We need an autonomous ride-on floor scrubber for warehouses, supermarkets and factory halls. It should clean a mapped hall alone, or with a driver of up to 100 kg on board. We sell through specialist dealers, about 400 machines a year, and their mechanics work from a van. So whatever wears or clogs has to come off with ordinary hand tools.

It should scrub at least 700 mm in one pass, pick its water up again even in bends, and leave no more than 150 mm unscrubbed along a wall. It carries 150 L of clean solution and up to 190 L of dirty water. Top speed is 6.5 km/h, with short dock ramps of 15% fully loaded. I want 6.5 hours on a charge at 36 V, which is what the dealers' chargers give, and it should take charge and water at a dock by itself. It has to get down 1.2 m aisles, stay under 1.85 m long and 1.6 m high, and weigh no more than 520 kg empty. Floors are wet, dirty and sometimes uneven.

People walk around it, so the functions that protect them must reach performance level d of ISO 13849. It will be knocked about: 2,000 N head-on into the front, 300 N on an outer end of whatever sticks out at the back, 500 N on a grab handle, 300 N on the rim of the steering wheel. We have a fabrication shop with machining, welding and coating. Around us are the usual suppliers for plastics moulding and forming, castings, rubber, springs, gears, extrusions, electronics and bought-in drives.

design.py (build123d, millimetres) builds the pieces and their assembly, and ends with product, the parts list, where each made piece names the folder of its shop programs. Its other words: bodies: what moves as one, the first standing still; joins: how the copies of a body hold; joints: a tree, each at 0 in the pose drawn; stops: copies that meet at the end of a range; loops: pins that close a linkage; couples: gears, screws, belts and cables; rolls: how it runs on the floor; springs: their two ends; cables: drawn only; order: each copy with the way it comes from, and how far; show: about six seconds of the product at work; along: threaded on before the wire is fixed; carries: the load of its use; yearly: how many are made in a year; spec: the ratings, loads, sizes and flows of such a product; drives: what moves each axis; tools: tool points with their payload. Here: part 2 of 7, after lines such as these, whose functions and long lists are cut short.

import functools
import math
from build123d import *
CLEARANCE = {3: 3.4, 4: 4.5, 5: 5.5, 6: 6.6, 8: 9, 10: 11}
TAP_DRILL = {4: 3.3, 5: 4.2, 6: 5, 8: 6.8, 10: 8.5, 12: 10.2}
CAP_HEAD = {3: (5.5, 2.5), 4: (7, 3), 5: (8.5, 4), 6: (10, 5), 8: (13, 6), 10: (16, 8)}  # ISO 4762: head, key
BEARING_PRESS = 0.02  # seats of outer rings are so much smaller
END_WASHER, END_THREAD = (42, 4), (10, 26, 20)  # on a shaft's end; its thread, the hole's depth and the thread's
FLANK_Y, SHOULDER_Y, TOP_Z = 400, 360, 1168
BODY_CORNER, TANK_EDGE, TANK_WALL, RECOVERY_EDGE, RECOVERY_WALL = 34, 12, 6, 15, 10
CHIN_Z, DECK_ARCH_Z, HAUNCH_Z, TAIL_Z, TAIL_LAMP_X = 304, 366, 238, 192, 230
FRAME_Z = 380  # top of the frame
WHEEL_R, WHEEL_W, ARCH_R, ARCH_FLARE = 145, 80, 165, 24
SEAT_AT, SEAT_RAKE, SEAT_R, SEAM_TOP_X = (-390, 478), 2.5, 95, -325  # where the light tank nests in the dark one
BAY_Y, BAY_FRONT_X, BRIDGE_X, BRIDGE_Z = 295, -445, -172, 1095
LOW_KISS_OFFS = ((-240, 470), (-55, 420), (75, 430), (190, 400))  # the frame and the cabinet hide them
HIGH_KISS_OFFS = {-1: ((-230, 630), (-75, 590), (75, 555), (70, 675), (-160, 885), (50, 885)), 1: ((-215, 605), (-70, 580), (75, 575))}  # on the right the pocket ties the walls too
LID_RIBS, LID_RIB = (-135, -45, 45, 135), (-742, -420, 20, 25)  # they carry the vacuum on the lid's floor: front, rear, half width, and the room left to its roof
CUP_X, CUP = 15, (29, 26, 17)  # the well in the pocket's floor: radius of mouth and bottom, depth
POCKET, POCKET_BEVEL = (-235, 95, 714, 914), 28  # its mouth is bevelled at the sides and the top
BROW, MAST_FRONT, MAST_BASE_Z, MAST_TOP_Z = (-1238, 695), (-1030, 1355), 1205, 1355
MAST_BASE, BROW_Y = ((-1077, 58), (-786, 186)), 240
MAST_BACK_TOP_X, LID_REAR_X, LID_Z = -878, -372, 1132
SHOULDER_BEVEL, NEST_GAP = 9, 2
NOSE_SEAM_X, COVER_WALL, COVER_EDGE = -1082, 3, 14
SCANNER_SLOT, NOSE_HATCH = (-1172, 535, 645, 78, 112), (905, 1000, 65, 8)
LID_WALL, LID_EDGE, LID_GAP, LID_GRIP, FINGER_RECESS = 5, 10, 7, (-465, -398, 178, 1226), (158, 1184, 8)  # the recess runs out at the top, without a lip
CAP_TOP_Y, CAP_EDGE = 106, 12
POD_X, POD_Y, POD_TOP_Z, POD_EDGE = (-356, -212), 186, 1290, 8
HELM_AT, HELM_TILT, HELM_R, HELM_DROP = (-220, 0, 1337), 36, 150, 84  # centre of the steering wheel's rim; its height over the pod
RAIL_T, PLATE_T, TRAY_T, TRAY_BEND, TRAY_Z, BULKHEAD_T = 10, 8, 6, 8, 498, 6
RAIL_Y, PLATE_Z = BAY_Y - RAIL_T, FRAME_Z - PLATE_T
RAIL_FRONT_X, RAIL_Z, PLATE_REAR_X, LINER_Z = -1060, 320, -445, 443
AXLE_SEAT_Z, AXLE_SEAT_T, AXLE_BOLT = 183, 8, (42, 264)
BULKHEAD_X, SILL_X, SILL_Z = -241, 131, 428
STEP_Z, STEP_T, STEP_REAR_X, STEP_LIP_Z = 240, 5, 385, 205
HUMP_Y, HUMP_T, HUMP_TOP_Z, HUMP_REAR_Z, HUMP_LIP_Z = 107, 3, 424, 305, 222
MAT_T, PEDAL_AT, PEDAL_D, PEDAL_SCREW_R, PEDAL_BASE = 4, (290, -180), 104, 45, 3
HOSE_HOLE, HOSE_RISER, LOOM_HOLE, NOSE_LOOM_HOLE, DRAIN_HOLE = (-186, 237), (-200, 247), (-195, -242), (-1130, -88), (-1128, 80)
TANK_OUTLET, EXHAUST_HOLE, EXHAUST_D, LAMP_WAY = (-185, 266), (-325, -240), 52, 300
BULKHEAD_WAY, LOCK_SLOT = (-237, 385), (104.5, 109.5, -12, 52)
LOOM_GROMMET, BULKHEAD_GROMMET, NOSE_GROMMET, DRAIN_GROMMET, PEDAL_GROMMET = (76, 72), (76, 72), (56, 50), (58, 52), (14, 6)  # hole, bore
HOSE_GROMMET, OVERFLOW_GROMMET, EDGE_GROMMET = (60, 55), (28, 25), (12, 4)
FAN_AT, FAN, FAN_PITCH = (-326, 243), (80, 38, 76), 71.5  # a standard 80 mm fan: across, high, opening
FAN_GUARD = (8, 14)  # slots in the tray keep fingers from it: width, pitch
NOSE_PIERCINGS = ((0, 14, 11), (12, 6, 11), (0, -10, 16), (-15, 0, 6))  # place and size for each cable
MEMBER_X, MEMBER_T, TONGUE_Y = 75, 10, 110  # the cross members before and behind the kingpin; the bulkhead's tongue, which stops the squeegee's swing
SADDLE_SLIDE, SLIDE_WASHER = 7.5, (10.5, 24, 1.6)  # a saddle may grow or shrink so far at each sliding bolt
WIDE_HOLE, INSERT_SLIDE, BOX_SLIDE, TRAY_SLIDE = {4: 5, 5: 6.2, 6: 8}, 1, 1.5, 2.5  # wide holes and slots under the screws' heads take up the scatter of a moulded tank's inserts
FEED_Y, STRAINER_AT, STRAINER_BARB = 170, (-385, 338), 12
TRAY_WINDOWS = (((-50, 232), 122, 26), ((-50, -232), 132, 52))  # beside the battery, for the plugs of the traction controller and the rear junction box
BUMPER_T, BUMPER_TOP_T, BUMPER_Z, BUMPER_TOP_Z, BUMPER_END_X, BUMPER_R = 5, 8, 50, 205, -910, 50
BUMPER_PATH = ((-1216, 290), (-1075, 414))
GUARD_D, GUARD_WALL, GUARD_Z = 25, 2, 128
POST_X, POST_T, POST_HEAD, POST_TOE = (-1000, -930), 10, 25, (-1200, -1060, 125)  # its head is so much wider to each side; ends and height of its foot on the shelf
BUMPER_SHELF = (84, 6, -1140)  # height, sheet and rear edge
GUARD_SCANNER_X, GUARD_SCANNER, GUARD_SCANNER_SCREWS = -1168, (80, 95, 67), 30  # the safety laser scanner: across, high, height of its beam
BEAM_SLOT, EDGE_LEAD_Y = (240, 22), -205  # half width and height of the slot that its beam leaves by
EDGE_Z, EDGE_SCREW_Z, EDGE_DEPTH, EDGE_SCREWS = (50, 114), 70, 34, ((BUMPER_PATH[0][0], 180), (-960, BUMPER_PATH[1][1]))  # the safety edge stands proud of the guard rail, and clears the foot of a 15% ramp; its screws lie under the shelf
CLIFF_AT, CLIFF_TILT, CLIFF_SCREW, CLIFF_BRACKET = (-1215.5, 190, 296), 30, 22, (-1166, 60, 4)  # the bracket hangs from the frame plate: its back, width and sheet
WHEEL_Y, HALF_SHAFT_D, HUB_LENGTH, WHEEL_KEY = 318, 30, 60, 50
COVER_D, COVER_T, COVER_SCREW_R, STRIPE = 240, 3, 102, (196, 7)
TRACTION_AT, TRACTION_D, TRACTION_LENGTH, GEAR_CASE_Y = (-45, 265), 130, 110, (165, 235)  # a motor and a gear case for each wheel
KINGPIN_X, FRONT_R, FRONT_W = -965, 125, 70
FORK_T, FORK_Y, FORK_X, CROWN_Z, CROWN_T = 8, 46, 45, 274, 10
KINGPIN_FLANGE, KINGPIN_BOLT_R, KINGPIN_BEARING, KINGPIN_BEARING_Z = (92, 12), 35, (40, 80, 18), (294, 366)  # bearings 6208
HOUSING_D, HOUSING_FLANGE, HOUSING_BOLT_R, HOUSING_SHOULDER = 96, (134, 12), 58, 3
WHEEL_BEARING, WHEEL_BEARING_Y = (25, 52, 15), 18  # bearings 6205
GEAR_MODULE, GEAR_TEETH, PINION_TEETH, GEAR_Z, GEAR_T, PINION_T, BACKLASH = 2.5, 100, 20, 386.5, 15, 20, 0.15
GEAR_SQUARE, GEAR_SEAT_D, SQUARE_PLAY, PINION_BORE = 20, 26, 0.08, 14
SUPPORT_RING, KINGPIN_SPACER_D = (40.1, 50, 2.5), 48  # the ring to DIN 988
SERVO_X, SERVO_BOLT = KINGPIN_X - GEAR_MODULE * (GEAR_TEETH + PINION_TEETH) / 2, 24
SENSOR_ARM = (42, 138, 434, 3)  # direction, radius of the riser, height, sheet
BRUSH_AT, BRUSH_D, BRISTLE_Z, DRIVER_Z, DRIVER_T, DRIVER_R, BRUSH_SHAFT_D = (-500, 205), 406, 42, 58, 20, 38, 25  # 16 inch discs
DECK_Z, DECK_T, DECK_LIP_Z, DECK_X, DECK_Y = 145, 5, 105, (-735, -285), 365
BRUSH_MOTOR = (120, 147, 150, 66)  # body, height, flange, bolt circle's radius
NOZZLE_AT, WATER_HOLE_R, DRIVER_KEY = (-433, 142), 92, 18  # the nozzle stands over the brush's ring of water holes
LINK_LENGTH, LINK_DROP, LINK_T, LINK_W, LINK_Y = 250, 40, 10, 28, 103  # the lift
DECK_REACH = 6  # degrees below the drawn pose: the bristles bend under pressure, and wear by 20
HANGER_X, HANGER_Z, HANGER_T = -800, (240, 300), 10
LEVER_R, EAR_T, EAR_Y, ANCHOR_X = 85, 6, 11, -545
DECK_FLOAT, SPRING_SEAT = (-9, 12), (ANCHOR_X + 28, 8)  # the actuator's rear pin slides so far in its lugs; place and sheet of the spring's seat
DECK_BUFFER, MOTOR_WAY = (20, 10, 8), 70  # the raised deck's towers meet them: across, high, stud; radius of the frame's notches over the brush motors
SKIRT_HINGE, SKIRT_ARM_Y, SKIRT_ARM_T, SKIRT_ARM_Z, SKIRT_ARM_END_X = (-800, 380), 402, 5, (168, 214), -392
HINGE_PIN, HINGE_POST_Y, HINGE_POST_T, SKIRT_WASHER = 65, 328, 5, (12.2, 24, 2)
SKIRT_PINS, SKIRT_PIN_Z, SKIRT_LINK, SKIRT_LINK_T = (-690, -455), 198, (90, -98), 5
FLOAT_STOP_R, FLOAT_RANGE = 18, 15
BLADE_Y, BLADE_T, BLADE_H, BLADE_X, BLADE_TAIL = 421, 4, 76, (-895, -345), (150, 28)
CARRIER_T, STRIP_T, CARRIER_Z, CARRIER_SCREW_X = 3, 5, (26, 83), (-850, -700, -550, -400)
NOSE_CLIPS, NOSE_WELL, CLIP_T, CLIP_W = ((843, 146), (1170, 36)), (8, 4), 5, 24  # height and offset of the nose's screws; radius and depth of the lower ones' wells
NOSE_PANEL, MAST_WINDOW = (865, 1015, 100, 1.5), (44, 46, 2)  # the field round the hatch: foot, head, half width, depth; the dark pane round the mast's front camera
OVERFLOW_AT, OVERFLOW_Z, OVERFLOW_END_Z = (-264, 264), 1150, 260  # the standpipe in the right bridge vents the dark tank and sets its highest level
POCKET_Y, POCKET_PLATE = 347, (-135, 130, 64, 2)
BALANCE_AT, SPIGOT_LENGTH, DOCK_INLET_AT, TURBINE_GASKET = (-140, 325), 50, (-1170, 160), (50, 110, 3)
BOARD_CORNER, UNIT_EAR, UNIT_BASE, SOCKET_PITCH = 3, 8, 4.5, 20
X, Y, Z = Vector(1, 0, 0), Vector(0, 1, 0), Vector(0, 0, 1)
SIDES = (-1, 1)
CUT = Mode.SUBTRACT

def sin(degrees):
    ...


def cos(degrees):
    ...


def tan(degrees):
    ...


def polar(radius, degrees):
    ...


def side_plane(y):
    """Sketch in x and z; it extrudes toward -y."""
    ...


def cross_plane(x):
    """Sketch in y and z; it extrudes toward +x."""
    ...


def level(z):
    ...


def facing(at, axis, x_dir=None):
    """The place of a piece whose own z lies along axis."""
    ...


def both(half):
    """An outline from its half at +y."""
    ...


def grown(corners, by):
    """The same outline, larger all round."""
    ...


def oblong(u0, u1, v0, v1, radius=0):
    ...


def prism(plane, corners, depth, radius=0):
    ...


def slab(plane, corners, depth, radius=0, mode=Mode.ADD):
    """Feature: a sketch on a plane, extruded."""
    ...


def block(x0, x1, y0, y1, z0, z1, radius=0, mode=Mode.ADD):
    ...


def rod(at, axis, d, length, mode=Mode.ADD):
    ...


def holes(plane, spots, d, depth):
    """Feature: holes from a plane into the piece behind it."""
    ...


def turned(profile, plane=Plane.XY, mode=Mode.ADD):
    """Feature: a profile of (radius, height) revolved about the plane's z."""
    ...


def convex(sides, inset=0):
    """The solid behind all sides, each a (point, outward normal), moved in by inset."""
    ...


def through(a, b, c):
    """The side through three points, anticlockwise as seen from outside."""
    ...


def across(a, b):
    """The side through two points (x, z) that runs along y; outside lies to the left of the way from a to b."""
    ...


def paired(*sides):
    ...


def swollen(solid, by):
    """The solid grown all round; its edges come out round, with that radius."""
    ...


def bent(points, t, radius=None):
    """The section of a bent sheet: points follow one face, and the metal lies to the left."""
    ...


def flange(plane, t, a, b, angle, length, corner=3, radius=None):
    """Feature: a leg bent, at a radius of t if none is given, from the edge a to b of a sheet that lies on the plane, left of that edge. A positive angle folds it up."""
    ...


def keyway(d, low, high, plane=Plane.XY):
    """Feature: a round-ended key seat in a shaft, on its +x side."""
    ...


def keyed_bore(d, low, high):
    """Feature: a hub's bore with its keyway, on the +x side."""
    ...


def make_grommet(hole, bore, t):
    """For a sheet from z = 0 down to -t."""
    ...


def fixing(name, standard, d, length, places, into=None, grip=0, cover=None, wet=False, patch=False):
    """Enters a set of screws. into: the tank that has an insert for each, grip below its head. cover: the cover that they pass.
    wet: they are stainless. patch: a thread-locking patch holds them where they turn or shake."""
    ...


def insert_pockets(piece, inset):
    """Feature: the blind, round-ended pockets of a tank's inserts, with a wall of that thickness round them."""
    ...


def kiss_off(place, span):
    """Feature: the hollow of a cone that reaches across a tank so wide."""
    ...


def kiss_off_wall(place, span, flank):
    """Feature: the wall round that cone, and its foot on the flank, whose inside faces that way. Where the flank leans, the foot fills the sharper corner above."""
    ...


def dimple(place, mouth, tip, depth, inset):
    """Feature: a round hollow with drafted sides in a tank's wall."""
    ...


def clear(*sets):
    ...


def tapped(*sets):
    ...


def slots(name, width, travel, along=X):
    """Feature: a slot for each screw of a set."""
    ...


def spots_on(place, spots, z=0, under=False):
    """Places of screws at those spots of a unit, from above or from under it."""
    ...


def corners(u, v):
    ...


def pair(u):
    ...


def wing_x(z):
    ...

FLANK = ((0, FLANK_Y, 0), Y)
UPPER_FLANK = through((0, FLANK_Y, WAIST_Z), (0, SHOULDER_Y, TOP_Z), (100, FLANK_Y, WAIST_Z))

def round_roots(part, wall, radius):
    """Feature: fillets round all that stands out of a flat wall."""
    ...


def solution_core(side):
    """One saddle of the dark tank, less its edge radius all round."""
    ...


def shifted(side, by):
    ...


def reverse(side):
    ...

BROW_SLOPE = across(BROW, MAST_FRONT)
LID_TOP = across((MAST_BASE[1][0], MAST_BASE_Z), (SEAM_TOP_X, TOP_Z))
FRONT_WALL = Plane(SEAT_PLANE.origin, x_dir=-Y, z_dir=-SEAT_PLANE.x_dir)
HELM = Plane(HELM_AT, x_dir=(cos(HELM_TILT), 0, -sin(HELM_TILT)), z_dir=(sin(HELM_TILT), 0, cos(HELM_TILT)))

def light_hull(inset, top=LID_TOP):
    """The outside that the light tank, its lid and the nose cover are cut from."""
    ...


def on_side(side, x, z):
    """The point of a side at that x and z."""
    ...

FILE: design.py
@functools.cache
def solution_body(side, inset):
    with BuildPart() as body:
        add(swollen(solution_core(side), TANK_EDGE - inset))
        if side > 0:
            dimple(Pos(CUP_X, POCKET_Y, POCKET[2]), *CUP, inset)
        for x, z in LOW_KISS_OFFS + HIGH_KISS_OFFS[side]:
            flank = min(FLANK, UPPER_FLANK, key=lambda f: on_side(f, x, z).Y)
            place, span = facing((x, side * BAY_Y, z), -Y * side), on_side(flank, x, z).Y - BAY_Y
            if inset:
                kiss_off_wall(place, span, (0, -side * Vector(flank[1]).Y, -Vector(flank[1]).Z))
            else:
                kiss_off(place, span)
        insert_pockets("left saddle" if side < 0 else "right saddle", inset)
    return body.part.solid()


@functools.cache
def lid_body(inset):
    e, (front, rear, half, top) = LID_EDGE, LID_GRIP
    with BuildPart() as core:
        add(light_hull(e))
        slab(side_plane(500), grown([(MAST_BASE[1][0] + 4, LID_Z + LID_GAP), (LID_REAR_X - 12, LID_Z + LID_GAP), (LID_REAR_X + 27, LID_Z + 153), (MAST_BASE[1][0] + 4, LID_Z + 153)], -e), 1000, mode=Mode.INTERSECT)
    grip = convex([across((front - 30, TOP_Z), (front + 25, top)), ((0, 0, top), Z), ((rear, 0, top), (1, 0, 0.05)), ((0, 0, LID_Z + 12), -Z), *paired(((0, half, top), (0, 1, 0.05)))], e)
    with BuildPart() as body:
        add(swollen(core.part, e - inset))
        add(swollen(grip, e - inset))
        crown = shifted(LID_TOP, -inset)
        fillet([g for g in body.edges() if abs(g.center().Y) < half + 10 and front - 60 < g.center().X < rear + 5 and abs((g.position_at(0.5) - crown[0]).dot(crown[1].normalized())) < 0.01], 4 + inset)
        long, low, deep = FINGER_RECESS
        recess = [((rear - deep, 0, top), (-1, 0, -0.05)), ((rear + 14, 0, 0), X), ((0, 0, low), -Z), ((0, 0, top + 20), Z), *paired(((0, long, top), (0, 1, -0.05)))]
        add(swollen(convex(recess, 6), 6 + inset), mode=CUT)
        (ahead, astern, wide, room), floor = LID_RIB, LID_Z + LID_GAP
        for y in LID_RIBS:
            rib = [shifted(LID_TOP, -room), ((0, 0, floor - 20), -Z), ((ahead, 0, floor), (-1, 0, 0.4)), ((astern, 0, floor), (1, 0, 0.4)), *[((0, y + s * wide, floor), (0, s, 0.2)) for s in SIDES]]
            add(swollen(convex(rib, 6), 6 + inset), mode=CUT)
        round_roots(body, level(floor + inset), e - inset)
        insert_pockets("lid", inset)
    return body.part.solid()


@functools.cache
def nose_body(inset):
    e, (back, low, high, upper, lower), (foot, head, half, deep) = COVER_EDGE, SCANNER_SLOT, NOSE_HATCH
    slot = [((back, 0, 0), X), ((-1400, 0, 0), -X), ((back, 0, high), (0.14, 0, 1)), ((back, 0, low + 8), (0.06, 0, -1)), *paired(((back, upper, high), (0.3, 1, (lower - upper) / (high - low))))]
    normal, up = BROW_SLOPE[1].normalized(), (Vector(MAST_FRONT[0], 0, MAST_FRONT[1]) - BROW_SLOPE[0]).normalized()
    hatch = [reverse(shifted(BROW_SLOPE, -deep)), shifted(BROW_SLOPE, 60), (brow(head), up - normal), (brow(foot), -up - normal), *paired((brow(head) + Y * half, Y - normal))]
    low, high, wide, sunk = NOSE_PANEL
    panel = [reverse(shifted(BROW_SLOPE, -sunk)), shifted(BROW_SLOPE, 60), (brow(high), up * 0.2 - normal), (brow(low), -up * 0.2 - normal), *paired((brow(high) + Y * (wide - 10), (Y + up * 0.25) * 0.2 - normal))]
    with BuildPart() as core:
        add(light_hull(e, ((0, 0, MAST_BASE_Z + 90), Z)))
        split(bisect_by=FRONT_WALL.offset(-20), keep=Keep.TOP)
        add([swollen(convex(slot, 10), 10 + e), swollen(convex(hatch, 10), 10 + e)], mode=CUT)
    with BuildPart() as body:
        add(swollen(core.part, e - inset))
        add(convex(panel, -inset), mode=CUT)
        floor, depth = NOSE_WELL[0] + inset * tan(22.5), NOSE_WELL[1] + inset
        for well in [Plane(brow(NOSE_CLIPS[0][0]) + Y * s * NOSE_CLIPS[0][1], z_dir=normal) for s in SIDES]:
            turned([(0, -depth), (floor, -depth), (floor + depth + 1, 1), (0, 1)], well, mode=CUT)
    return body.part.solid()


def brow(z):
    """The point of the nose's slope at that height."""
    return Vector(BROW[0] + (MAST_FRONT[0] - BROW[0]) * (z - BROW[1]) / (MAST_FRONT[1] - BROW[1]), 0, z)


CAP_SIDE = through((*MAST_BASE[0], MAST_BASE_Z), (MAST_BACK_TOP_X, CAP_TOP_Y, MAST_TOP_Z), (*MAST_BASE[1], MAST_BASE_Z))
CAP_BACK = across((MAST_BACK_TOP_X, MAST_TOP_Z), (MAST_BASE[1][0], MAST_BASE_Z))
POD_FRONT, POD_BACK, POD_SIDE = ((POD_X[0], 0, TOP_Z), (-1, 0, 0.2)), ((POD_X[1], 0, TOP_Z), (1, 0, 0.12)), ((0, POD_Y, TOP_Z), (0, 1, 0.25))


@functools.cache
def cap_body(inset):
    return swollen(convex([BROW_SLOPE, CAP_BACK, ((0, 0, MAST_TOP_Z), Z), ((0, 0, MAST_BASE_Z - 30), -Z), *paired(CAP_SIDE)], CAP_EDGE), CAP_EDGE - inset)


@functools.cache
def pod_body(inset):
    e, face = POD_EDGE, HELM.offset(-HELM_DROP)
    notch = [((POD_X[1] - 26, 0, TOP_Z + 25), (-1, 0, -0.12)), ((0, 0, 0), X), ((0, 0, 1400), Z), ((POD_X[1], 0, TOP_Z + 22), (-0.3, 0, -1)), *paired(((0, 40, TOP_Z), (0, 1, -0.08)))]
    with BuildPart() as core:
        add(convex([POD_BACK, POD_FRONT, ((0, 0, POD_TOP_Z), Z), (face.origin, face.z_dir), ((0, 0, TOP_Z - 30), -Z), *paired(POD_SIDE)], e))
        add(swollen(convex(notch, 6), 6 + e), mode=CUT)
    return swollen(core.part, e - inset)


REAR_WALL = Plane((SEAM_TOP_X - NEST_GAP, 0, TOP_Z), x_dir=Y, z_dir=Vector(TOP_Z - SEAT_AT[1], 0, SEAT_AT[0] - SEAM_TOP_X).normalized())
KINGPIN, SERVO = Pos(KINGPIN_X, 0, 0), Pos(SERVO_X, 0, 0) * Rot(0, 0, 180 / PINION_TEETH)
REAR_WHEELS = [facing((0, s * WHEEL_Y, WHEEL_R), Y * s, X) for s in SIDES]
FRONT_AXLE = facing((KINGPIN_X, 0, FRONT_R), Y, X)
KINGPIN_BOLTS, HOUSING_BOLTS = ([polar(r, a) for a in range(45, 360, 90)] for r in (KINGPIN_BOLT_R, HOUSING_BOLT_R))
SENSOR_PLANE = Plane((KINGPIN_X, 0, 0), x_dir=(*polar(1, SENSOR_ARM[0]), 0), z_dir=Z)


def on_rear_wall(y, z, out=0):
    """A place on the back of the light tank."""
    return REAR_WALL.location * Pos(y, (z - TOP_Z) / REAR_WALL.y_dir.Z, out)


fixing("Axle bolt", "ISO4762", 10, 25, [Pos(x, y, AXLE_SEAT_Z + AXLE_SEAT_T) for x, y in corners(*AXLE_BOLT)], patch=True)
fixing("Wheel screw", "ISO4762", 10, 25, [at * Pos(0, 0, HUB_LENGTH + END_WASHER[1]) for at in REAR_WHEELS], patch=True)
fixing("Wheel cover screw", "ISO7380", 5, 12, [at * Pos(*polar(COVER_SCREW_R, a), WHEEL_W + COVER_T) for at in REAR_WHEELS for a in range(0, 360, 90)])
fixing("Housing screw", "ISO4762", 8, 20, spots_on(KINGPIN, HOUSING_BOLTS, PLATE_Z - HOUSING_FLANGE[1], True), patch=True)
fixing("Crown screw", "ISO4762", 8, 20, spots_on(KINGPIN, KINGPIN_BOLTS, CROWN_Z - CROWN_T, True), patch=True)
fixing("Front axle screw", "ISO4762", 10, 25, [facing((KINGPIN_X, s * (FORK_Y + FORK_T), FRONT_R), Y * s) for s in SIDES], patch=True)
fixing("Servo screw", "ISO4762", 5, 16, spots_on(Pos(SERVO_X, 0, 0), corners(SERVO_BOLT, SERVO_BOLT), FRAME_Z))
fixing("Pinion screw", "ISO4762", 5, 12, [SERVO * Pos(0, 0, GEAR_Z - 1 + PINION_T + 2)], patch=True)
fixing("Sensor arm screw", "ISO4762", 5, 10, spots_on(SENSOR_PLANE.location, [(SENSOR_ARM[1] + 16, s * 8) for s in SIDES], FRAME_Z + SENSOR_ARM[3]))
fixing("Angle sensor screw", "ISO4762", 4, 10, spots_on(SENSOR_PLANE.location, pair(11), SENSOR_ARM[2] + SENSOR_ARM[3]))
fixing("Bumper bolt", "ISO4762", 10, 20, [facing((x, s * (RAIL_Y - POST_T), RAIL_Z + 24), -Y * s) for s in SIDES for x in (POST_X[0] - POST_HEAD + 17, POST_X[1] + POST_HEAD - 17)], patch=True)
fixing("Edge screw", "ISO7380", 5, 12, [facing(at, way) for s in SIDES for (x, y), way in zip(EDGE_SCREWS, (X, -Y * s)) for at in [Vector(x, s * y, EDGE_SCREW_Z) + way * BUMPER_T]], wet=True)
fixing("Safety scanner screw", "ISO4762", 5, 12, spots_on(Pos(GUARD_SCANNER_X, 0, BUMPER_SHELF[0]), corners(GUARD_SCANNER_SCREWS, GUARD_SCANNER_SCREWS), 0, True), wet=True, patch=True)
fixing("Fan screw", "ISO4762", 4, 45, spots_on(Pos(*FAN_AT, TRAY_Z), corners(FAN_PITCH / 2, FAN_PITCH / 2), FAN[1]))
# One bolt clamps each saddle; on three shoulder screws it slides as it warms and cools
fixing("Saddle floor bolt", "ISO7379", 10, 10, [facing((x, s * y, FRAME_Z - 10), -Z) for s in SIDES for x, y in ((-1072, 200), (-700, 235))], "saddle", 10, patch=True)
fixing("Saddle tail bolt", "ISO7379", 10, 12, [facing((265, s * (BAY_Y - 12), 390), -Y * s) for s in SIDES], "saddle", 12, patch=True)
fixing("Saddle side bolt", "ISO7380", 8, 20, [facing((-120, s * RAIL_Y, 430), -Y * s) for s in SIDES], "saddle", RAIL_T)
fixing("Tray bolt", "ISO7380", 8, 16, [on_rear_wall(s * y, 615, TRAY_T) for s in SIDES for y in (80, 235)], "recovery", TRAY_T)
fixing("Pedal screw", "ISO7380", 5, 8, spots_on(Pos(*PEDAL_AT, STEP_Z), pair(PEDAL_SCREW_R), PEDAL_BASE), wet=True)


@functools.cache
def make_frame_side():
    """Drawn on the right; the left one is the same plate."""
    foot = AXLE_SEAT_Z + AXLE_SEAT_T
    with BuildPart() as side:
        slab(side_plane(BAY_Y), [(RAIL_FRONT_X, PLATE_Z), (RAIL_FRONT_X, RAIL_Z, 10), (-330, RAIL_Z, 40), (-200, foot, 40), (90, foot, 10), (150, STEP_LIP_Z, 10), (STEP_REAR_X - STEP_T, STEP_LIP_Z), (STEP_REAR_X - STEP_T, STEP_Z),
                                 (wing_x(STEP_Z) - 12, STEP_Z + 8), (wing_x(LINER_Z) - 12, LINER_Z, 8), (SILL_X, LINER_Z), (SILL_X, TRAY_Z), (-370, TRAY_Z, 10), (PLATE_REAR_X + 8, PLATE_Z)], RAIL_T)
        clear("Saddle side bolt")
        slots("Saddle tail bolt", CLEARANCE[10], SADDLE_SLIDE)
        tapped("Bumper bolt", "Strainer screw")
        holes(side_plane(RAIL_Y), [TANK_OUTLET], 44, RAIL_T)
        holes(side_plane(RAIL_Y), [BALANCE_AT], 64, RAIL_T)
        slab(side_plane(BAY_Y), oblong(STRAINER_AT[0] - STRAINER_BARB - 10, STRAINER_AT[0] + STRAINER_BARB + 10, STRAINER_AT[1] - 10, STRAINER_AT[1] + 10, 10), RAIL_T, mode=CUT)
        slab(side_plane(BAY_Y), oblong(LAMP_WAY - 19, LAMP_WAY + 19, STEP_LIP_Z - 20, STEP_LIP_Z + 28, 16), RAIL_T, mode=CUT)
    return side.part


def make_nose_grommet():
    """Its membrane keeps fingers from the steering gears."""
    with BuildPart() as grommet:
        add(make_grommet(*NOSE_GROMMET, PLATE_T))
        rod((0, 0, 0), Z, NOSE_GROMMET[0], 2)
        for x, y, d in NOSE_PIERCINGS:
            holes(level(2), [(x, -y)], d, 2)
    return grommet.part


def make_frame_plate():
    with BuildPart() as plate:
        slab(level(PLATE_Z), both([(-1172, 205, 15), (-1052, BAY_Y, 15), (PLATE_REAR_X, BAY_Y)]), PLATE_T)
        holes(level(FRAME_Z), [(KINGPIN_X, 0)], HOUSING_D + 0.5, PLATE_T)
        holes(level(FRAME_Z), [(SERVO_X, 0)], 40.4, PLATE_T)
        holes(level(FRAME_Z), [DRAIN_HOLE], DRAIN_GROMMET[0], PLATE_T)
        holes(level(FRAME_Z), [NOSE_LOOM_HOLE], NOSE_GROMMET[0], PLATE_T)
        for s in SIDES:
            block(BRUSH_AT[0] - MOTOR_WAY, 0, s * BRUSH_AT[1] - MOTOR_WAY, s * BRUSH_AT[1] + MOTOR_WAY, PLATE_Z, FRAME_Z, MOTOR_WAY, mode=CUT)
        holes(level(FRAME_Z), [(TOWER_X, s * PIVOT_Y) for s in SIDES], 6, PLATE_T)
        clear("Servo screw")
        slots("Saddle floor bolt", CLEARANCE[10], SADDLE_SLIDE)
        tapped("Housing screw", "Sensor arm screw", "Relay screw")
    return plate.part


@functools.cache
def make_cross_member():
    """Two of them carry the steering head's load and tilt to the frame's sides."""
    with BuildPart() as member:
        slab(cross_plane(-MEMBER_T / 2), oblong(-RAIL_Y, RAIL_Y, RAIL_Z, PLATE_Z), MEMBER_T)
    return member.part


def make_battery_tray():
    """Its front flange holds the light tank; its rear flange is the sill under the door."""
    top, foot = on_rear_wall(0, 645).position, on_rear_wall(0, TRAY_Z - TRAY_T).position
    with BuildPart() as tray:
        slab(side_plane(RAIL_Y), bent([(top.X, top.Z), (foot.X, foot.Z), (SILL_X - TRAY_T, TRAY_Z - TRAY_T), (SILL_X - TRAY_T, SILL_Z)], TRAY_T, TRAY_BEND), 2 * RAIL_Y)
        holes(level(TRAY_Z), [HOSE_HOLE], HOSE_GROMMET[0], TRAY_T)
        holes(level(TRAY_Z), [OVERFLOW_AT], OVERFLOW_GROMMET[0], TRAY_T)
        (x, y), (slot, pitch) = FAN_AT, FAN_GUARD
        for v in range(-2 * pitch, 3 * pitch, pitch):
            reach = round(math.sqrt(FAN[2] ** 2 / 4 - v ** 2))
            block(x - reach, x + reach, y + v - slot / 2, y + v + slot / 2, TRAY_Z - TRAY_T, TRAY_Z, slot / 2 - 1, mode=CUT)
        holes(level(TRAY_Z), [LOOM_HOLE], LOOM_GROMMET[0], TRAY_T)
        holes(level(TRAY_Z), [EXHAUST_HOLE], EXHAUST_D, TRAY_T)
        block(*LOCK_SLOT, TRAY_Z - TRAY_T, TRAY_Z, mode=CUT)
        for (x, y), long, wide in TRAY_WINDOWS:
            block(x - long / 2, x + long / 2, y - wide / 2, y + wide / 2, TRAY_Z - TRAY_T, TRAY_Z, 5, mode=CUT)
        slots("Tray bolt", CLEARANCE[8], TRAY_SLIDE, Y)
        tapped("Squeegee actuator screw", "Cabinet screw", "Battery foot screw", "Tray unit screw", "Fan screw")
    return tray.part


def make_fan():
    """It blows the bay's air out under the tray."""
    wide, high, opening = FAN
    with BuildPart() as fan:
        block(-wide / 2, wide / 2, -wide / 2, wide / 2, 0, high, 4)
        holes(level(high), [(0, 0)], opening, high)
        rod((0, 0, 0), Z, 40, high - 2)
        for a in (0, 90):
            add(prism(Plane.XY, oblong(-opening / 2 - 1, opening / 2 + 1, -2, 2), 4).rotate(Axis.Z, a))
        holes(level(high), corners(FAN_PITCH / 2, FAN_PITCH / 2), CLEARANCE[4], high)
    return fan.part


def make_bulkhead():
    with BuildPart() as wall:
        slab(cross_plane(BULKHEAD_X - BULKHEAD_T), [(-RAIL_Y, TRAY_Z - TRAY_T), (-RAIL_Y, 250), (-TONGUE_Y, 170, 30), (-TONGUE_Y, 66, 10), (TONGUE_Y, 66, 10), (TONGUE_Y, 170, 30), (RAIL_Y, 250), (RAIL_Y, TRAY_Z - TRAY_T)], BULKHEAD_T)
        holes(cross_plane(BULKHEAD_X), [BULKHEAD_WAY], BULKHEAD_GROMMET[0], BULKHEAD_T)
        holes(cross_plane(BULKHEAD_X), [(FEED_Y, TANK_OUTLET[1])], 20, BULKHEAD_T)
        tapped("Bulkhead front screw", "Bulkhead rear screw")
    return wall.part


@functools.cache
def make_axle_seat():
    with BuildPart() as seat:
        block(-62, 62, -24, 40, 0, AXLE_SEAT_T, 6)
        holes(level(AXLE_SEAT_T), pair(AXLE_BOLT[0]), CLEARANCE[10], AXLE_SEAT_T)
    return seat.part


def foot_well(side):
    with BuildPart() as well:
        slab(side_plane(RAIL_Y if side > 0 else -HUMP_Y), bent([(STEP_REAR_X, STEP_LIP_Z), (STEP_REAR_X, STEP_Z), (SILL_X, STEP_Z), (SILL_X, SILL_Z)], STEP_T), RAIL_Y - HUMP_Y)
        if side < 0:
            tapped("Pedal screw")
            holes(level(STEP_Z), [PEDAL_AT], PEDAL_GROMMET[0], STEP_T)
        else:
            tapped("Release screw")
    return well.part


def make_left_foot_well():
    return foot_well(-1)


def make_right_foot_well():
    return foot_well(1)


HUMP = bent([(STEP_REAR_X, HUMP_LIP_Z), (STEP_REAR_X, HUMP_REAR_Z), (SILL_X, HUMP_TOP_Z)], HUMP_T)


def make_hump():
    """It covers the suction hose."""
    with BuildPart() as hump:
        slab(side_plane(HUMP_Y), HUMP, 2 * HUMP_Y)
    return hump.part


@functools.cache
def make_hump_cheek():
    with BuildPart() as cheek:
        slab(side_plane(HUMP_Y), [HUMP[3], HUMP[4], HUMP[5], (330, STEP_Z - STEP_T), (HUMP[3][0], STEP_Z - STEP_T)], HUMP_T)
    return cheek.part


def mat(side):
    with BuildPart() as sheet:
        block(SILL_X + 8, STEP_REAR_X - 12, *sorted((side * (HUMP_Y + 5), side * (RAIL_Y - 6))), STEP_Z, STEP_Z + MAT_T, 8)
        if side < 0:
            holes(level(STEP_Z + MAT_T), [PEDAL_AT], PEDAL_D + 2, MAT_T)
    return sheet.part


def make_left_mat():
    return mat(-1)


def make_right_mat():
    return mat(1)


def make_pedal():
    with BuildPart() as pedal:
        turned([(0, 2.5), (10, 2.5), (10, 0), (PEDAL_D / 2, 0), (PEDAL_D / 2, PEDAL_BASE), (34, PEDAL_BASE), (34, 12), (39, 12), (39, 22, 4), (0, 24)])
        holes(level(PEDAL_BASE), pair(PEDAL_SCREW_R), CLEARANCE[5], PEDAL_BASE)
    return pedal.part


BUMPER_LINE = both([*BUMPER_PATH, (BUMPER_END_X, BUMPER_PATH[1][1])])
BUMPER_LINE = BUMPER_LINE[3:] + BUMPER_LINE[:3]
SHELF_TOP_Z, EDGE_LEAD = BUMPER_SHELF[0] + BUMPER_SHELF[1], facing((BUMPER_PATH[0][0] + BUMPER_T, EDGE_LEAD_Y, EDGE_SCREW_Z), X)


def make_bumper_wall():
    """High in front; its ends slope down to the guard rail."""
    with BuildPart() as wall:
        slab(level(BUMPER_Z), bent(BUMPER_LINE[::-1], BUMPER_T, BUMPER_R - BUMPER_T), BUMPER_TOP_Z - BUMPER_TOP_T - BUMPER_Z)
        slab(side_plane(500), [(-1040, BUMPER_TOP_Z - BUMPER_TOP_T), (-950, GUARD_Z + 22), (BUMPER_END_X, GUARD_Z + 22), (BUMPER_END_X, BUMPER_TOP_Z), (-1040, BUMPER_TOP_Z)], 1000, mode=CUT)
        beam, (half, high) = SHELF_TOP_Z + GUARD_SCANNER[2], BEAM_SLOT
        slab(cross_plane(BUMPER_PATH[0][0]), oblong(-half, half, beam - high / 2, beam + high / 2, high / 2), BUMPER_T, mode=CUT)
        holes(Plane(EDGE_LEAD), [(0, 0)], EDGE_GROMMET[0], BUMPER_T)
        clear("Edge screw")
    return wall.part


def make_safety_edge():
    """A foam band with a contact strip inside, on a rail that takes the screws."""
    low, high = EDGE_Z
    with BuildPart() as edge:
        slab(level(low), bent(BUMPER_LINE, EDGE_DEPTH, BUMPER_R), high - low)
        holes(Plane(EDGE_LEAD).offset(-BUMPER_T), [(0, 0)], 18, 4)  # its lead leaves at the back
        tapped("Edge screw")
    return edge.part


def make_safety_scanner():
    """Its fields grow with the speed, to 1.6 m at 1.8 m/s, so that the machine stands before the edge touches."""
    wide, high, beam = GUARD_SCANNER
    with BuildPart() as scanner:
        block(-wide / 2, wide / 2, -wide / 2, wide / 2, 0, beam - 15, 8)
        turned([(0, beam - 15), (wide / 2 - 10, beam - 15), (wide / 2 - 4, high - 8), (wide / 2 - 2, high - 8), (wide / 2 - 2, high, 3), (0, high)])
        holes(level(8), corners(GUARD_SCANNER_SCREWS, GUARD_SCANNER_SCREWS), 5, 8)
    return scanner.part


@functools.cache
def make_cliff_sensor():
    """It hangs from z = 0 and looks down and forward."""
    with BuildPart() as sensor:
        block(-10, 10, -CLIFF_SCREW - 7, CLIFF_SCREW + 7, -4, 0, 4)
        slab(side_plane(15), [(-10, 0), (-10, -8), (10, -8 - 20 * tan(CLIFF_TILT), 2), (10, 0)], 30)
        holes(Plane.XY, [(0, s * CLIFF_SCREW) for s in SIDES], CLEARANCE[4], 4)
    return sensor.part


@functools.cache
def make_cliff_bracket():
    """About the sensor's foot."""
    (back, wide, t), (x, _, z) = CLIFF_BRACKET, CLIFF_AT
    with BuildPart() as bracket:
        slab(side_plane(wide / 2), bent([(-12, 0), (back - x, 0), (back - x, PLATE_Z - z)], t), wide)
        holes(level(t), [(0, s * CLIFF_SCREW) for s in SIDES], 4, t)
    return bracket.part


def make_bumper_top():
    (front, nose), (knee, wide) = BUMPER_PATH
    with BuildPart() as top:
        slab(level(BUMPER_TOP_Z - BUMPER_TOP_T), both([(front, nose, BUMPER_R), (knee, wide, BUMPER_R), (-1040, wide), (POST_X[1], 326, 10), (POST_X[1], RAIL_Y), (POST_X[0], RAIL_Y), (POST_X[0] - 30, 372, 12), (knee + 12, 372, 20), (front + 38, nose - 18, 20)]), BUMPER_TOP_T)
    return top.part


def make_bumper_shelf():
    """It backs the wall at the safety edge's height, and takes a blow straight to the posts."""
    (z, t, rear), (nose, knee), tongue = BUMPER_SHELF, [Vector(c[0], c[1]) for c in bent(BUMPER_LINE[::-1], BUMPER_T)[9:11]], GUARD_SCANNER[0] / 2
    with BuildPart() as shelf:
        slab(level(z), both([(nose.X, nose.Y, BUMPER_R - BUMPER_T), (knee.X, knee.Y, BUMPER_R - BUMPER_T), (POST_TOE[1] + 20, knee.Y), (POST_TOE[1] + 20, RAIL_Y - 2 * POST_T, 8), (rear, RAIL_Y - 50, 20),
                             (rear, tongue + 16, 8), (GUARD_SCANNER_X + tongue, tongue, 8)]), t)
        clear("Safety scanner screw")
    return shelf.part

@functools.cache
def make_bumper_post():
    """It runs down from the frame and forward, behind the wall, onto the shelf."""
    (front, rear), (toe, heel, high), top = POST_X, POST_TOE, PLATE_Z - 8
    with BuildPart() as post:
        slab(side_plane(RAIL_Y), [(front - POST_HEAD, top, 6), (front - POST_HEAD, RAIL_Z + 4, 6), (front, CHIN_Z, 20), (front, BUMPER_TOP_Z - 35, 25), (toe, high, 6), (toe, SHELF_TOP_Z), (heel, SHELF_TOP_Z),
                                 (rear, BUMPER_TOP_Z - 80, 50), (rear, CHIN_Z, 20), (rear + POST_HEAD, RAIL_Z + 4, 6), (rear + POST_HEAD, top, 6)], POST_T)
        clear("Bumper bolt")
    return post.part


GUARD_LINE = [Vector(c[0], c[1], GUARD_Z) for c in bent(BUMPER_LINE, GUARD_D / 2)[:5:-1]]


def make_guard_rail():
    with BuildPart() as rail:
        with BuildLine() as path:
            FilletPolyline(*GUARD_LINE, radius=BUMPER_R + GUARD_D / 2)
        with BuildSketch(Plane(GUARD_LINE[0], z_dir=-X)):
            Circle(GUARD_D / 2)
            Circle(GUARD_D / 2 - GUARD_WALL, mode=CUT)
        sweep(path=path.line)
    return rail.part


@functools.cache
def make_tube_plug():
    r = GUARD_D / 2 - GUARD_WALL + 0.2
    with BuildPart() as plug:
        turned([(0, -12), (r - 1, -12), (r, -10), (r, 0), (GUARD_D / 2, 0), (GUARD_D / 2, 4, 3), (0, 4)])
    return plug.part


def make_silencer():
    """It is pushed into the tray and takes the exhaust hose."""
    r = EXHAUST_D / 2 + 0.2
    with BuildPart() as silencer:
        turned([(15, -45), (r - 2, -45), (r, -40), (r, 0), (32, 0), (32, 3), (17.5, 3), (17.5, 30), (15, 30)])
    return silencer.part


def make_transaxle():
    """Two gear cases on one axle tube."""
    (x, z), (near, far) = TRACTION_AT, GEAR_CASE_Y
    with BuildPart() as case:
        with BuildSketch(side_plane(far), side_plane(-near)):
            with Locations((0, WHEEL_R)):
                Circle(84)
            with Locations(TRACTION_AT):
                Circle(TRACTION_D / 2 + 3)
            Polygon((78, WHEEL_R + 29), (x + 63, z + 24), (x - 63, z - 24), (-78, WHEEL_R - 29), align=None)
        extrude(amount=far - near)
        rod((0, 6 - WHEEL_Y, WHEEL_R), Y, 56, 2 * WHEEL_Y - 12)
        for s in SIDES:
            block(-56, 56, *sorted((s * 242, s * 302)), WHEEL_R + 8, AXLE_SEAT_Z, 6)
            rod((0, s * (WHEEL_Y - 6), WHEEL_R), -Y * s, 36.1, 92, mode=CUT)
        holes(level(AXLE_SEAT_Z), corners(*AXLE_BOLT), 10, 24)
    return case.part


@functools.cache
def make_traction_motor():
    r, long = TRACTION_D / 2, TRACTION_LENGTH
    with BuildPart() as motor:
        turned([(0, 0), (r + 2, 0), (r + 2, 14), (r - 3, 14), (r - 3, long - 18), (r, long - 18), (r, long, 6), (0, long)])
        block(r - 10, r + 18, -28, 28, 25, 85, 5)  # terminal box
    return motor.part


@functools.cache
def make_parking_brake():
    """Spring-applied brake, with the lug that its release cable pulls."""
    with BuildPart() as brake:
        turned([(0, 0), (48, 0), (48, 42, 3), (0, 42)])
        block(44, 66, -6, 6, 15, 27, 2)
    return brake.part


def make_brake_release():
    """It stands on z = 0, and goes upside down under the platform; its lever folds forward while the brakes are on."""
    with BuildPart() as release:
        foot_plate()
        block(-40, 40, -26, 26, UNIT_BASE, 24, 4)
        slab(side_plane(8), [(25, 24), (40, 24), (40, 34, 4), (-85, 34, 3), (-85, 28), (25, 28)], 16)
    return release.part


@functools.cache
def make_half_shaft():
    with BuildPart() as shaft:
        turned([(0, -97.9), (18, -97.9), (18, 0), (HALF_SHAFT_D / 2 - 0.01, 0), (HALF_SHAFT_D / 2 - 0.01, HUB_LENGTH - 2), (HALF_SHAFT_D / 2 - 1, HUB_LENGTH - 1), (5, HUB_LENGTH - 1), (5, HUB_LENGTH - 28), (0, HUB_LENGTH - 28)])
        keyway(HALF_SHAFT_D, 4, 4 + WHEEL_KEY)
    return shaft.part


@functools.cache
def make_rear_wheel():
    with BuildPart() as wheel:
        turned([(0, 0), (32, 0), (32, 24, 5), (108, 24, 5), (112, 0), (WHEEL_R, 0, 10), (WHEEL_R, WHEEL_W, 10), (92, WHEEL_W), (88, 40, 5), (32, 40, 5), (32, HUB_LENGTH), (0, HUB_LENGTH)])
        keyed_bore(HALF_SHAFT_D, 0, HUB_LENGTH)
        holes(level(WHEEL_W), [polar(COVER_SCREW_R, a) for a in range(0, 360, 90)], 5, 14)
    return wheel.part


@functools.cache
def make_wheel_cover():
    with BuildPart() as cover:
        with BuildSketch():
            Circle(COVER_D / 2)
            SlotOverall(*STRIPE, rotation=45, mode=CUT)
            with PolarLocations(COVER_SCREW_R, 4):
                Circle(CLEARANCE[5] / 2, mode=CUT)
        extrude(amount=COVER_T)
    return cover.part


@functools.cache
def make_wheel_inlay():
    with BuildPart() as inlay:
        with BuildSketch():
            SlotOverall(STRIPE[0] - 0.3, STRIPE[1] - 0.3, rotation=45)
        extrude(amount=COVER_T)
    return inlay.part


def make_fork_crown():
    with BuildPart() as crown:
        block(-FORK_X - 5, FORK_X + 5, -FORK_Y - FORK_T - 8, FORK_Y + FORK_T + 8, CROWN_Z - CROWN_T, CROWN_Z, 8)
        holes(level(CROWN_Z), KINGPIN_BOLTS, CLEARANCE[8], CROWN_T)
    return crown.part


@functools.cache
def make_fork_cheek():
    x, top = FORK_X, CROWN_Z - CROWN_T
    with BuildPart() as cheek:
        slab(side_plane(FORK_T / 2), [(-x, top), (-x, top - 30), (-24, FRONT_R - 25, 18), (24, FRONT_R - 25, 18), (x, top - 30), (x, top)], FORK_T)
        holes(side_plane(-FORK_T / 2), [(0, FRONT_R)], CLEARANCE[10], FORK_T)
    return cheek.part


KINGPIN_TOP, SQUARE_Z = GEAR_Z + GEAR_T - 0.5, GEAR_Z - 0.5  # the gear clamps the bearings' inner rings, and touches no shoulder
KINGPIN_PROFILE = [(KINGPIN_FLANGE[0] / 2, CROWN_Z), (KINGPIN_FLANGE[0] / 2, CROWN_Z + KINGPIN_FLANGE[1]), (KINGPIN_SPACER_D / 2, CROWN_Z + KINGPIN_FLANGE[1]), (KINGPIN_SPACER_D / 2, KINGPIN_BEARING_Z[0]), (KINGPIN_BEARING[0] / 2, KINGPIN_BEARING_Z[0]),
                   (KINGPIN_BEARING[0] / 2, SQUARE_Z - 0.8), (KINGPIN_BEARING[0] / 2 - 0.8, SQUARE_Z), (GEAR_SEAT_D / 2, SQUARE_Z), (GEAR_SEAT_D / 2, KINGPIN_TOP - 0.8), (GEAR_SEAT_D / 2 - 0.8, KINGPIN_TOP)]


def blind_hole(at, axis, d, depth, thread=None):
    """Feature: a drilled hole with its 118 degree point; a thread, if given, is so deep."""
    core = TAP_DRILL[d] if thread else d
    turned([(0, 0), *([(d / 2, 0), (d / 2, thread), (core / 2, thread)] if thread else [(core / 2, 0)]), (core / 2, depth), (0, depth + core / 2 / tan(59))], Plane(at, z_dir=axis), mode=CUT)


def make_kingpin():
    with BuildPart() as pin:
        turned([(0, CROWN_Z), *KINGPIN_PROFILE, (0, KINGPIN_TOP)])
        holes(level(CROWN_Z + KINGPIN_FLANGE[1]), KINGPIN_BOLTS, 8, KINGPIN_FLANGE[1])
        blind_hole((0, 0, KINGPIN_TOP), -Z, *END_THREAD)
        add([prism(level(SQUARE_Z), oblong(GEAR_SQUARE / 2, GEAR_SQUARE, -GEAR_SQUARE, GEAR_SQUARE), GEAR_T).rotate(Axis.Z, a) for a in range(0, 360, 90)], mode=CUT)  # the square that drives
    return pin.part


KINGPIN_SPACER = (KINGPIN_BEARING[0] / 2 + 0.25, KINGPIN_SPACER_D / 2, 0, KINGPIN_BEARING_Z[1] - KINGPIN_BEARING_Z[0] - KINGPIN_BEARING[2])


def make_kingpin_spacer():
    """It takes the end screw's clamping force past the balls."""
    with BuildPart() as spacer:
        turned(oblong(*KINGPIN_SPACER))
    return spacer.part


HOUSING_Z, HOUSING_SEAT = (KINGPIN_BEARING_Z[0] - 2, FRAME_Z + 3), KINGPIN_BEARING[1] - BEARING_PRESS


def make_steering_housing():
    (low, high), (lower, upper), seat, wide, r = HOUSING_Z, KINGPIN_BEARING_Z, HOUSING_SEAT, KINGPIN_BEARING[2], HOUSING_D / 2
    with BuildPart() as housing:
        turned([(seat / 2 + 1, low), (r - 1, low), (r, low + 1), (r, PLATE_Z - HOUSING_FLANGE[1]), (HOUSING_FLANGE[0] / 2, PLATE_Z - HOUSING_FLANGE[1]), (HOUSING_FLANGE[0] / 2, PLATE_Z), (r, PLATE_Z), (r, high - 1), (r - 1, high),
                (seat / 2 + 1, high), (seat / 2, high - 1), (seat / 2, upper), (seat / 2 - HOUSING_SHOULDER, upper), (seat / 2 - HOUSING_SHOULDER, lower + wide), (seat / 2, lower + wide), (seat / 2, low + 1)])
        holes(level(PLATE_Z), HOUSING_BOLTS, CLEARANCE[8], HOUSING_FLANGE[1])
    return housing.part


AXLE_PROFILE = [(16, WHEEL_BEARING_Y), (WHEEL_BEARING[0] / 2, WHEEL_BEARING_Y), (WHEEL_BEARING[0] / 2, FORK_Y - 1), (WHEEL_BEARING[0] / 2 - 1, FORK_Y)]
SPACER = (WHEEL_BEARING[0] / 2 + 0.25, AXLE_PROFILE[0][0], 0, FORK_Y - WHEEL_BEARING_Y - WHEEL_BEARING[2])


def make_front_axle():
    with BuildPart() as axle:
        half = [*AXLE_PROFILE, (0, FORK_Y)]
        turned([*[(a, -b) for a, b in half[::-1]], *half])
        for s in SIDES:
            blind_hole((0, 0, s * FORK_Y), -Z * s, *END_THREAD)
    return axle.part


@functools.cache
def make_axle_spacer():
    with BuildPart() as spacer:
        turned(oblong(*SPACER))
    return spacer.part


def make_front_wheel():
    seat, w = (WHEEL_BEARING[1] - BEARING_PRESS) / 2, FRONT_W / 2
    with BuildPart() as wheel:
        half = [(FRONT_R, w, 12), (98, w), (94, 8, 5), (38, 8, 5), (38, w), (seat, w), (seat, WHEEL_BEARING_Y), (seat - 3, WHEEL_BEARING_Y)]
        turned([*[(c[0], -c[1], *c[2:]) for c in half[::-1]], *half])
    return wheel.part


def gear_face(teeth):
    """Involute teeth at 20 degrees, one of them on +x."""
    pitch = GEAR_MODULE * teeth / 2
    base, tip, root = pitch * cos(20), pitch + GEAR_MODULE, pitch - 1.25 * GEAR_MODULE
    involute = lambda r: math.tan(math.acos(min(base / r, 1))) - math.acos(min(base / r, 1))
    half = lambda r: math.degrees((math.pi * GEAR_MODULE / 2 - BACKLASH) / (2 * pitch) + involute(pitch) - involute(r))
    foot, edges = max(base, root + 0.8), []
    for a in (360 * k / teeth for k in range(teeth)):
        for s in SIDES:
            edges.append(Edge.make_three_point_arc(*[polar(r, a + s * half(r)) for r in (foot, (foot + tip) / 2, tip)]))
            edges.append(Edge.make_line(polar(root, a + s * (half(foot) + math.degrees(0.45 / root))), polar(foot, a + s * half(foot))))
        edges.append(Edge.make_line(polar(tip, a - half(tip)), polar(tip, a + half(tip))))
        edges.append(Edge.make_line(polar(root, a + half(foot) + math.degrees(0.45 / root)), polar(root, a + 360 / teeth - half(foot) - math.degrees(0.45 / root))))
    return Face(Wire(edges))


GEAR_WINDOWS = [polar(72, a) for a in range(0, 360, 60)], 50


def make_steering_gear():
    with BuildPart() as gear:
        extrude(gear_face(GEAR_TEETH), amount=GEAR_T, dir=Z)
        block(*[s * (GEAR_SQUARE + SQUARE_PLAY) / 2 for s in 2 * SIDES], 0, GEAR_T, mode=CUT)
        holes(level(GEAR_T), *GEAR_WINDOWS, GEAR_T)
    return gear.part


def make_steering_pinion():
    with BuildPart() as pinion:
        extrude(gear_face(PINION_TEETH), amount=PINION_T, dir=Z)
        keyed_bore(PINION_BORE, 0, PINION_T)
    return pinion.part


def make_steering_servo():
    """Servo motor with its drive, encoder and planetary gearbox; it hangs from z = 0."""
    with BuildPart() as servo:
        block(-31, 31, -31, 31, -14, 0, 5)
        rod((0, 0, -84), Z, 60, 70)
        block(-30, 30, -30, 30, -184, -84, 8)
        rod((0, 0, 0), Z, 40, 5)
        rod((0, 0, 5), -Z, 18.1, 40, mode=CUT)
        holes(Plane.XY, corners(SERVO_BOLT, SERVO_BOLT), 5, 12)
    return servo.part


def make_servo_shaft():
    low = GEAR_Z - 1
    with BuildPart() as shaft:
        turned([(0, PLATE_Z - 34.9), (9, PLATE_Z - 34.9), (9, low), (PINION_BORE / 2 - 0.01, low), (PINION_BORE / 2 - 0.01, low + PINION_T - 0.5), (2.5, low + PINION_T - 0.5), (2.5, low + 6), (0, low + 6)])
        keyway(PINION_BORE, low + 2, low + 18)
    return shaft.part


def make_sensor_arm():
    _, riser, top, t = SENSOR_ARM
    with BuildPart() as arm:
        slab(Plane(SENSOR_PLANE.location * side_plane(15).location), bent([(-18, top), (riser - t, top), (riser - t, FRAME_Z), (riser + 25, FRAME_Z)], t), 30)
        clear("Sensor arm screw", "Angle sensor screw")
    return arm.part


def make_angle_sensor():
    with BuildPart() as sensor:
        block(-18, 18, -15, 15, -15, 0, 5)
        holes(Plane.XY, pair(11), 4, 10)
    return sensor.part


def make_magnet_screw():
    with BuildPart() as screw:
        slab(Plane.XY, [polar(9.2, a) for a in range(0, 360, 60)], 11)
        rod((0, 0, 0), -Z, 10, 20)
    return screw.part


LINK_ANGLE = math.degrees(math.asin(LINK_DROP / LINK_LENGTH))
TOWER_X = HANGER_X + LINK_LENGTH * cos(LINK_ANGLE)
LEVER_PIN = Vector(HANGER_X + LEVER_R * sin(LINK_ANGLE), 0, HANGER_Z[0] + LEVER_R * cos(LINK_ANGLE))
DECK_STROKE = (LEVER_R * (sin(LINK_ANGLE) - sin(LINK_ANGLE + DECK_REACH)) + DECK_FLOAT[0], 2 * LEVER_R * sin(LINK_ANGLE) + DECK_FLOAT[1])
PIVOT_GAP = 1.5  # a bush's flange and its play
PIVOT_Y = LINK_Y + PIVOT_GAP + HANGER_T / 2
BRUSHES = [Pos(BRUSH_AT[0], s * BRUSH_AT[1], 0) for s in SIDES]
LINKS = [[Pos(HANGER_X, s * (LINK_Y - LINK_T / 2), z) * Rot(0, LINK_ANGLE, 0) for s in SIDES] for z in HANGER_Z]
LINK_PINS = [[facing((x, s * LINK_Y, z - drop), Y * s) for z in HANGER_Z for s in SIDES] for x, drop in ((HANGER_X, 0), (TOWER_X, LINK_DROP))]
SKIRT_SLANT = math.degrees(math.atan2(-SKIRT_LINK[1], SKIRT_LINK[0]))
SKIRT_LINK_LENGTH = math.hypot(*SKIRT_LINK)
SKIRT_LINKS = [Pos(x, s * (SKIRT_ARM_Y + 0.5 + SKIRT_LINK_T / 2), SKIRT_PIN_Z) * Rot(0, SKIRT_SLANT, 0) for s in SIDES for x in SKIRT_PINS]
SKIRT_STOP = (SKIRT_HINGE[0] + 18 + CAP_HEAD[8][0] / 2, SKIRT_HINGE[1] - 34)
BLADE_BEND = Vector(BLADE_X[1], BLADE_Y)
BLADE_WAY = Vector(*polar(1, -BLADE_TAIL[1]))
BLADE_SIDES = [Pos(0, 0, BLADE_H) * Rot(180, 0, 0), Pos()]

fixing("Link pin", "ISO7379", 12, 12, [at * Pos(0, 0, 12) for at in LINK_PINS[0]], patch=True)
fixing("Deck pin", "ISO7379", 12, 12, [at * Pos(0, 0, 12) for at in LINK_PINS[1]], patch=True)
fixing("Actuator pin", "ISO7379", 10, 35, [facing((x, -17.5, LEVER_PIN.Z), -Y) for x in (LEVER_PIN.X, ANCHOR_X)])
fixing("Brush motor screw", "ISO4762", 8, 25, [p for at in BRUSHES for p in spots_on(at, [polar(BRUSH_MOTOR[3] + 2, a) for a in range(45, 360, 90)], DECK_Z + 10)])
fixing("Driver screw", "ISO4762", 10, 25, [at * Pos(0, 0, DRIVER_Z - END_WASHER[1]) * Rot(180, 0, 0) for at in BRUSHES], wet=True, patch=True)
fixing("Skirt hinge pin", "ISO7379", 12, HINGE_PIN, [Pos(SKIRT_HINGE[0], s * SKIRT_HINGE[1], DECK_Z + HINGE_PIN) for s in SIDES])
fixing("Skirt stop", "ISO4762", 8, 16, [Pos(SKIRT_STOP[0], s * SKIRT_STOP[1], DECK_Z) for s in SIDES])
fixing("Skirt arm pin", "ISO7379", 8, 6, [facing((x, s * (SKIRT_ARM_Y + 6), SKIRT_PIN_Z), Y * s) for s in SIDES for x in SKIRT_PINS], patch=True)
fixing("Skirt carrier pin", "ISO7379", 8, 6, [facing((x + SKIRT_LINK[0], s * (SKIRT_ARM_Y + 6), SKIRT_PIN_Z + SKIRT_LINK[1]), Y * s) for s in SIDES for x in SKIRT_PINS], wet=True, patch=True)
fixing("Float stop", "ISO4762", 5, 6, [facing((SKIRT_PINS[0] + FLOAT_STOP_R * cos(SKIRT_SLANT - FLOAT_RANGE / 2), s * SKIRT_ARM_Y, SKIRT_PIN_Z - FLOAT_STOP_R * sin(SKIRT_SLANT - FLOAT_RANGE / 2)), Y * s) for s in SIDES])
BLADE_SCREWS = [*[(Vector(x, BLADE_Y + CARRIER_T), Y) for x in CARRIER_SCREW_X], (BLADE_BEND + BLADE_WAY * 75 + Z.cross(BLADE_WAY) * CARRIER_T, Z.cross(BLADE_WAY))]
fixing("Blade screw", "ISO7380", 5, 12, [facing((p.X, s * p.Y, BLADE_H / 2), (n.X, s * n.Y, 0)) for s in SIDES for p, n in BLADE_SCREWS], wet=True)


def make_deck():
    front, rear = DECK_X
    base, lip = level(DECK_Z - DECK_T), DECK_Z - 2 * DECK_T - DECK_LIP_Z
    knee, heel = Vector(rear - 55, DECK_Y), Vector(rear, 275)
    with BuildPart() as deck:
        slab(base, both([(front, 285, 10), (-832, 320, 15), (-832, 406, 20), (-772, 406, 20), (front, DECK_Y), tuple(knee)[:2], tuple(heel)[:2]]), DECK_T)
        flange(base, DECK_T, (front, 265), (front, -265), -90, lip)
        flange(base, DECK_T, (rear, -268), (rear, 268), -90, lip)
        for a, b in (((knee.X - 7, DECK_Y), (front + 12, DECK_Y)), (tuple(heel + (knee - heel) * 0.07)[:2], tuple(heel + (knee - heel) * 0.93)[:2])):
            flange(base, DECK_T, a, b, -90, lip)
            flange(base, DECK_T, (b[0], -b[1]), (a[0], -a[1]), -90, lip)
        holes(level(DECK_Z), [(BRUSH_AT[0], s * BRUSH_AT[1]) for s in SIDES], 80.4, DECK_T)
        holes(level(DECK_Z), [(NOZZLE_AT[0], s * NOZZLE_AT[1]) for s in SIDES], 10, DECK_T)
        clear("Brush motor screw", "Skirt stop")
        holes(level(DECK_Z), [(SKIRT_HINGE[0], s * SKIRT_HINGE[1]) for s in SIDES], 10, DECK_T)
    return deck.part


@functools.cache
def make_deck_tower():
    (low, high), top = (z - LINK_DROP for z in HANGER_Z), PLATE_Z - DECK_BUFFER[1] - 2 * LINK_DROP
    with BuildPart() as tower:
        slab(side_plane(HANGER_T / 2), [(TOWER_X - 45, DECK_Z), (TOWER_X + 65, DECK_Z), (TOWER_X + 18, top, 12), (TOWER_X - 18, top, 12)], HANGER_T)
        holes(side_plane(-HANGER_T / 2), [(TOWER_X, low), (TOWER_X, high)], 14, HANGER_T)
    return tower.part
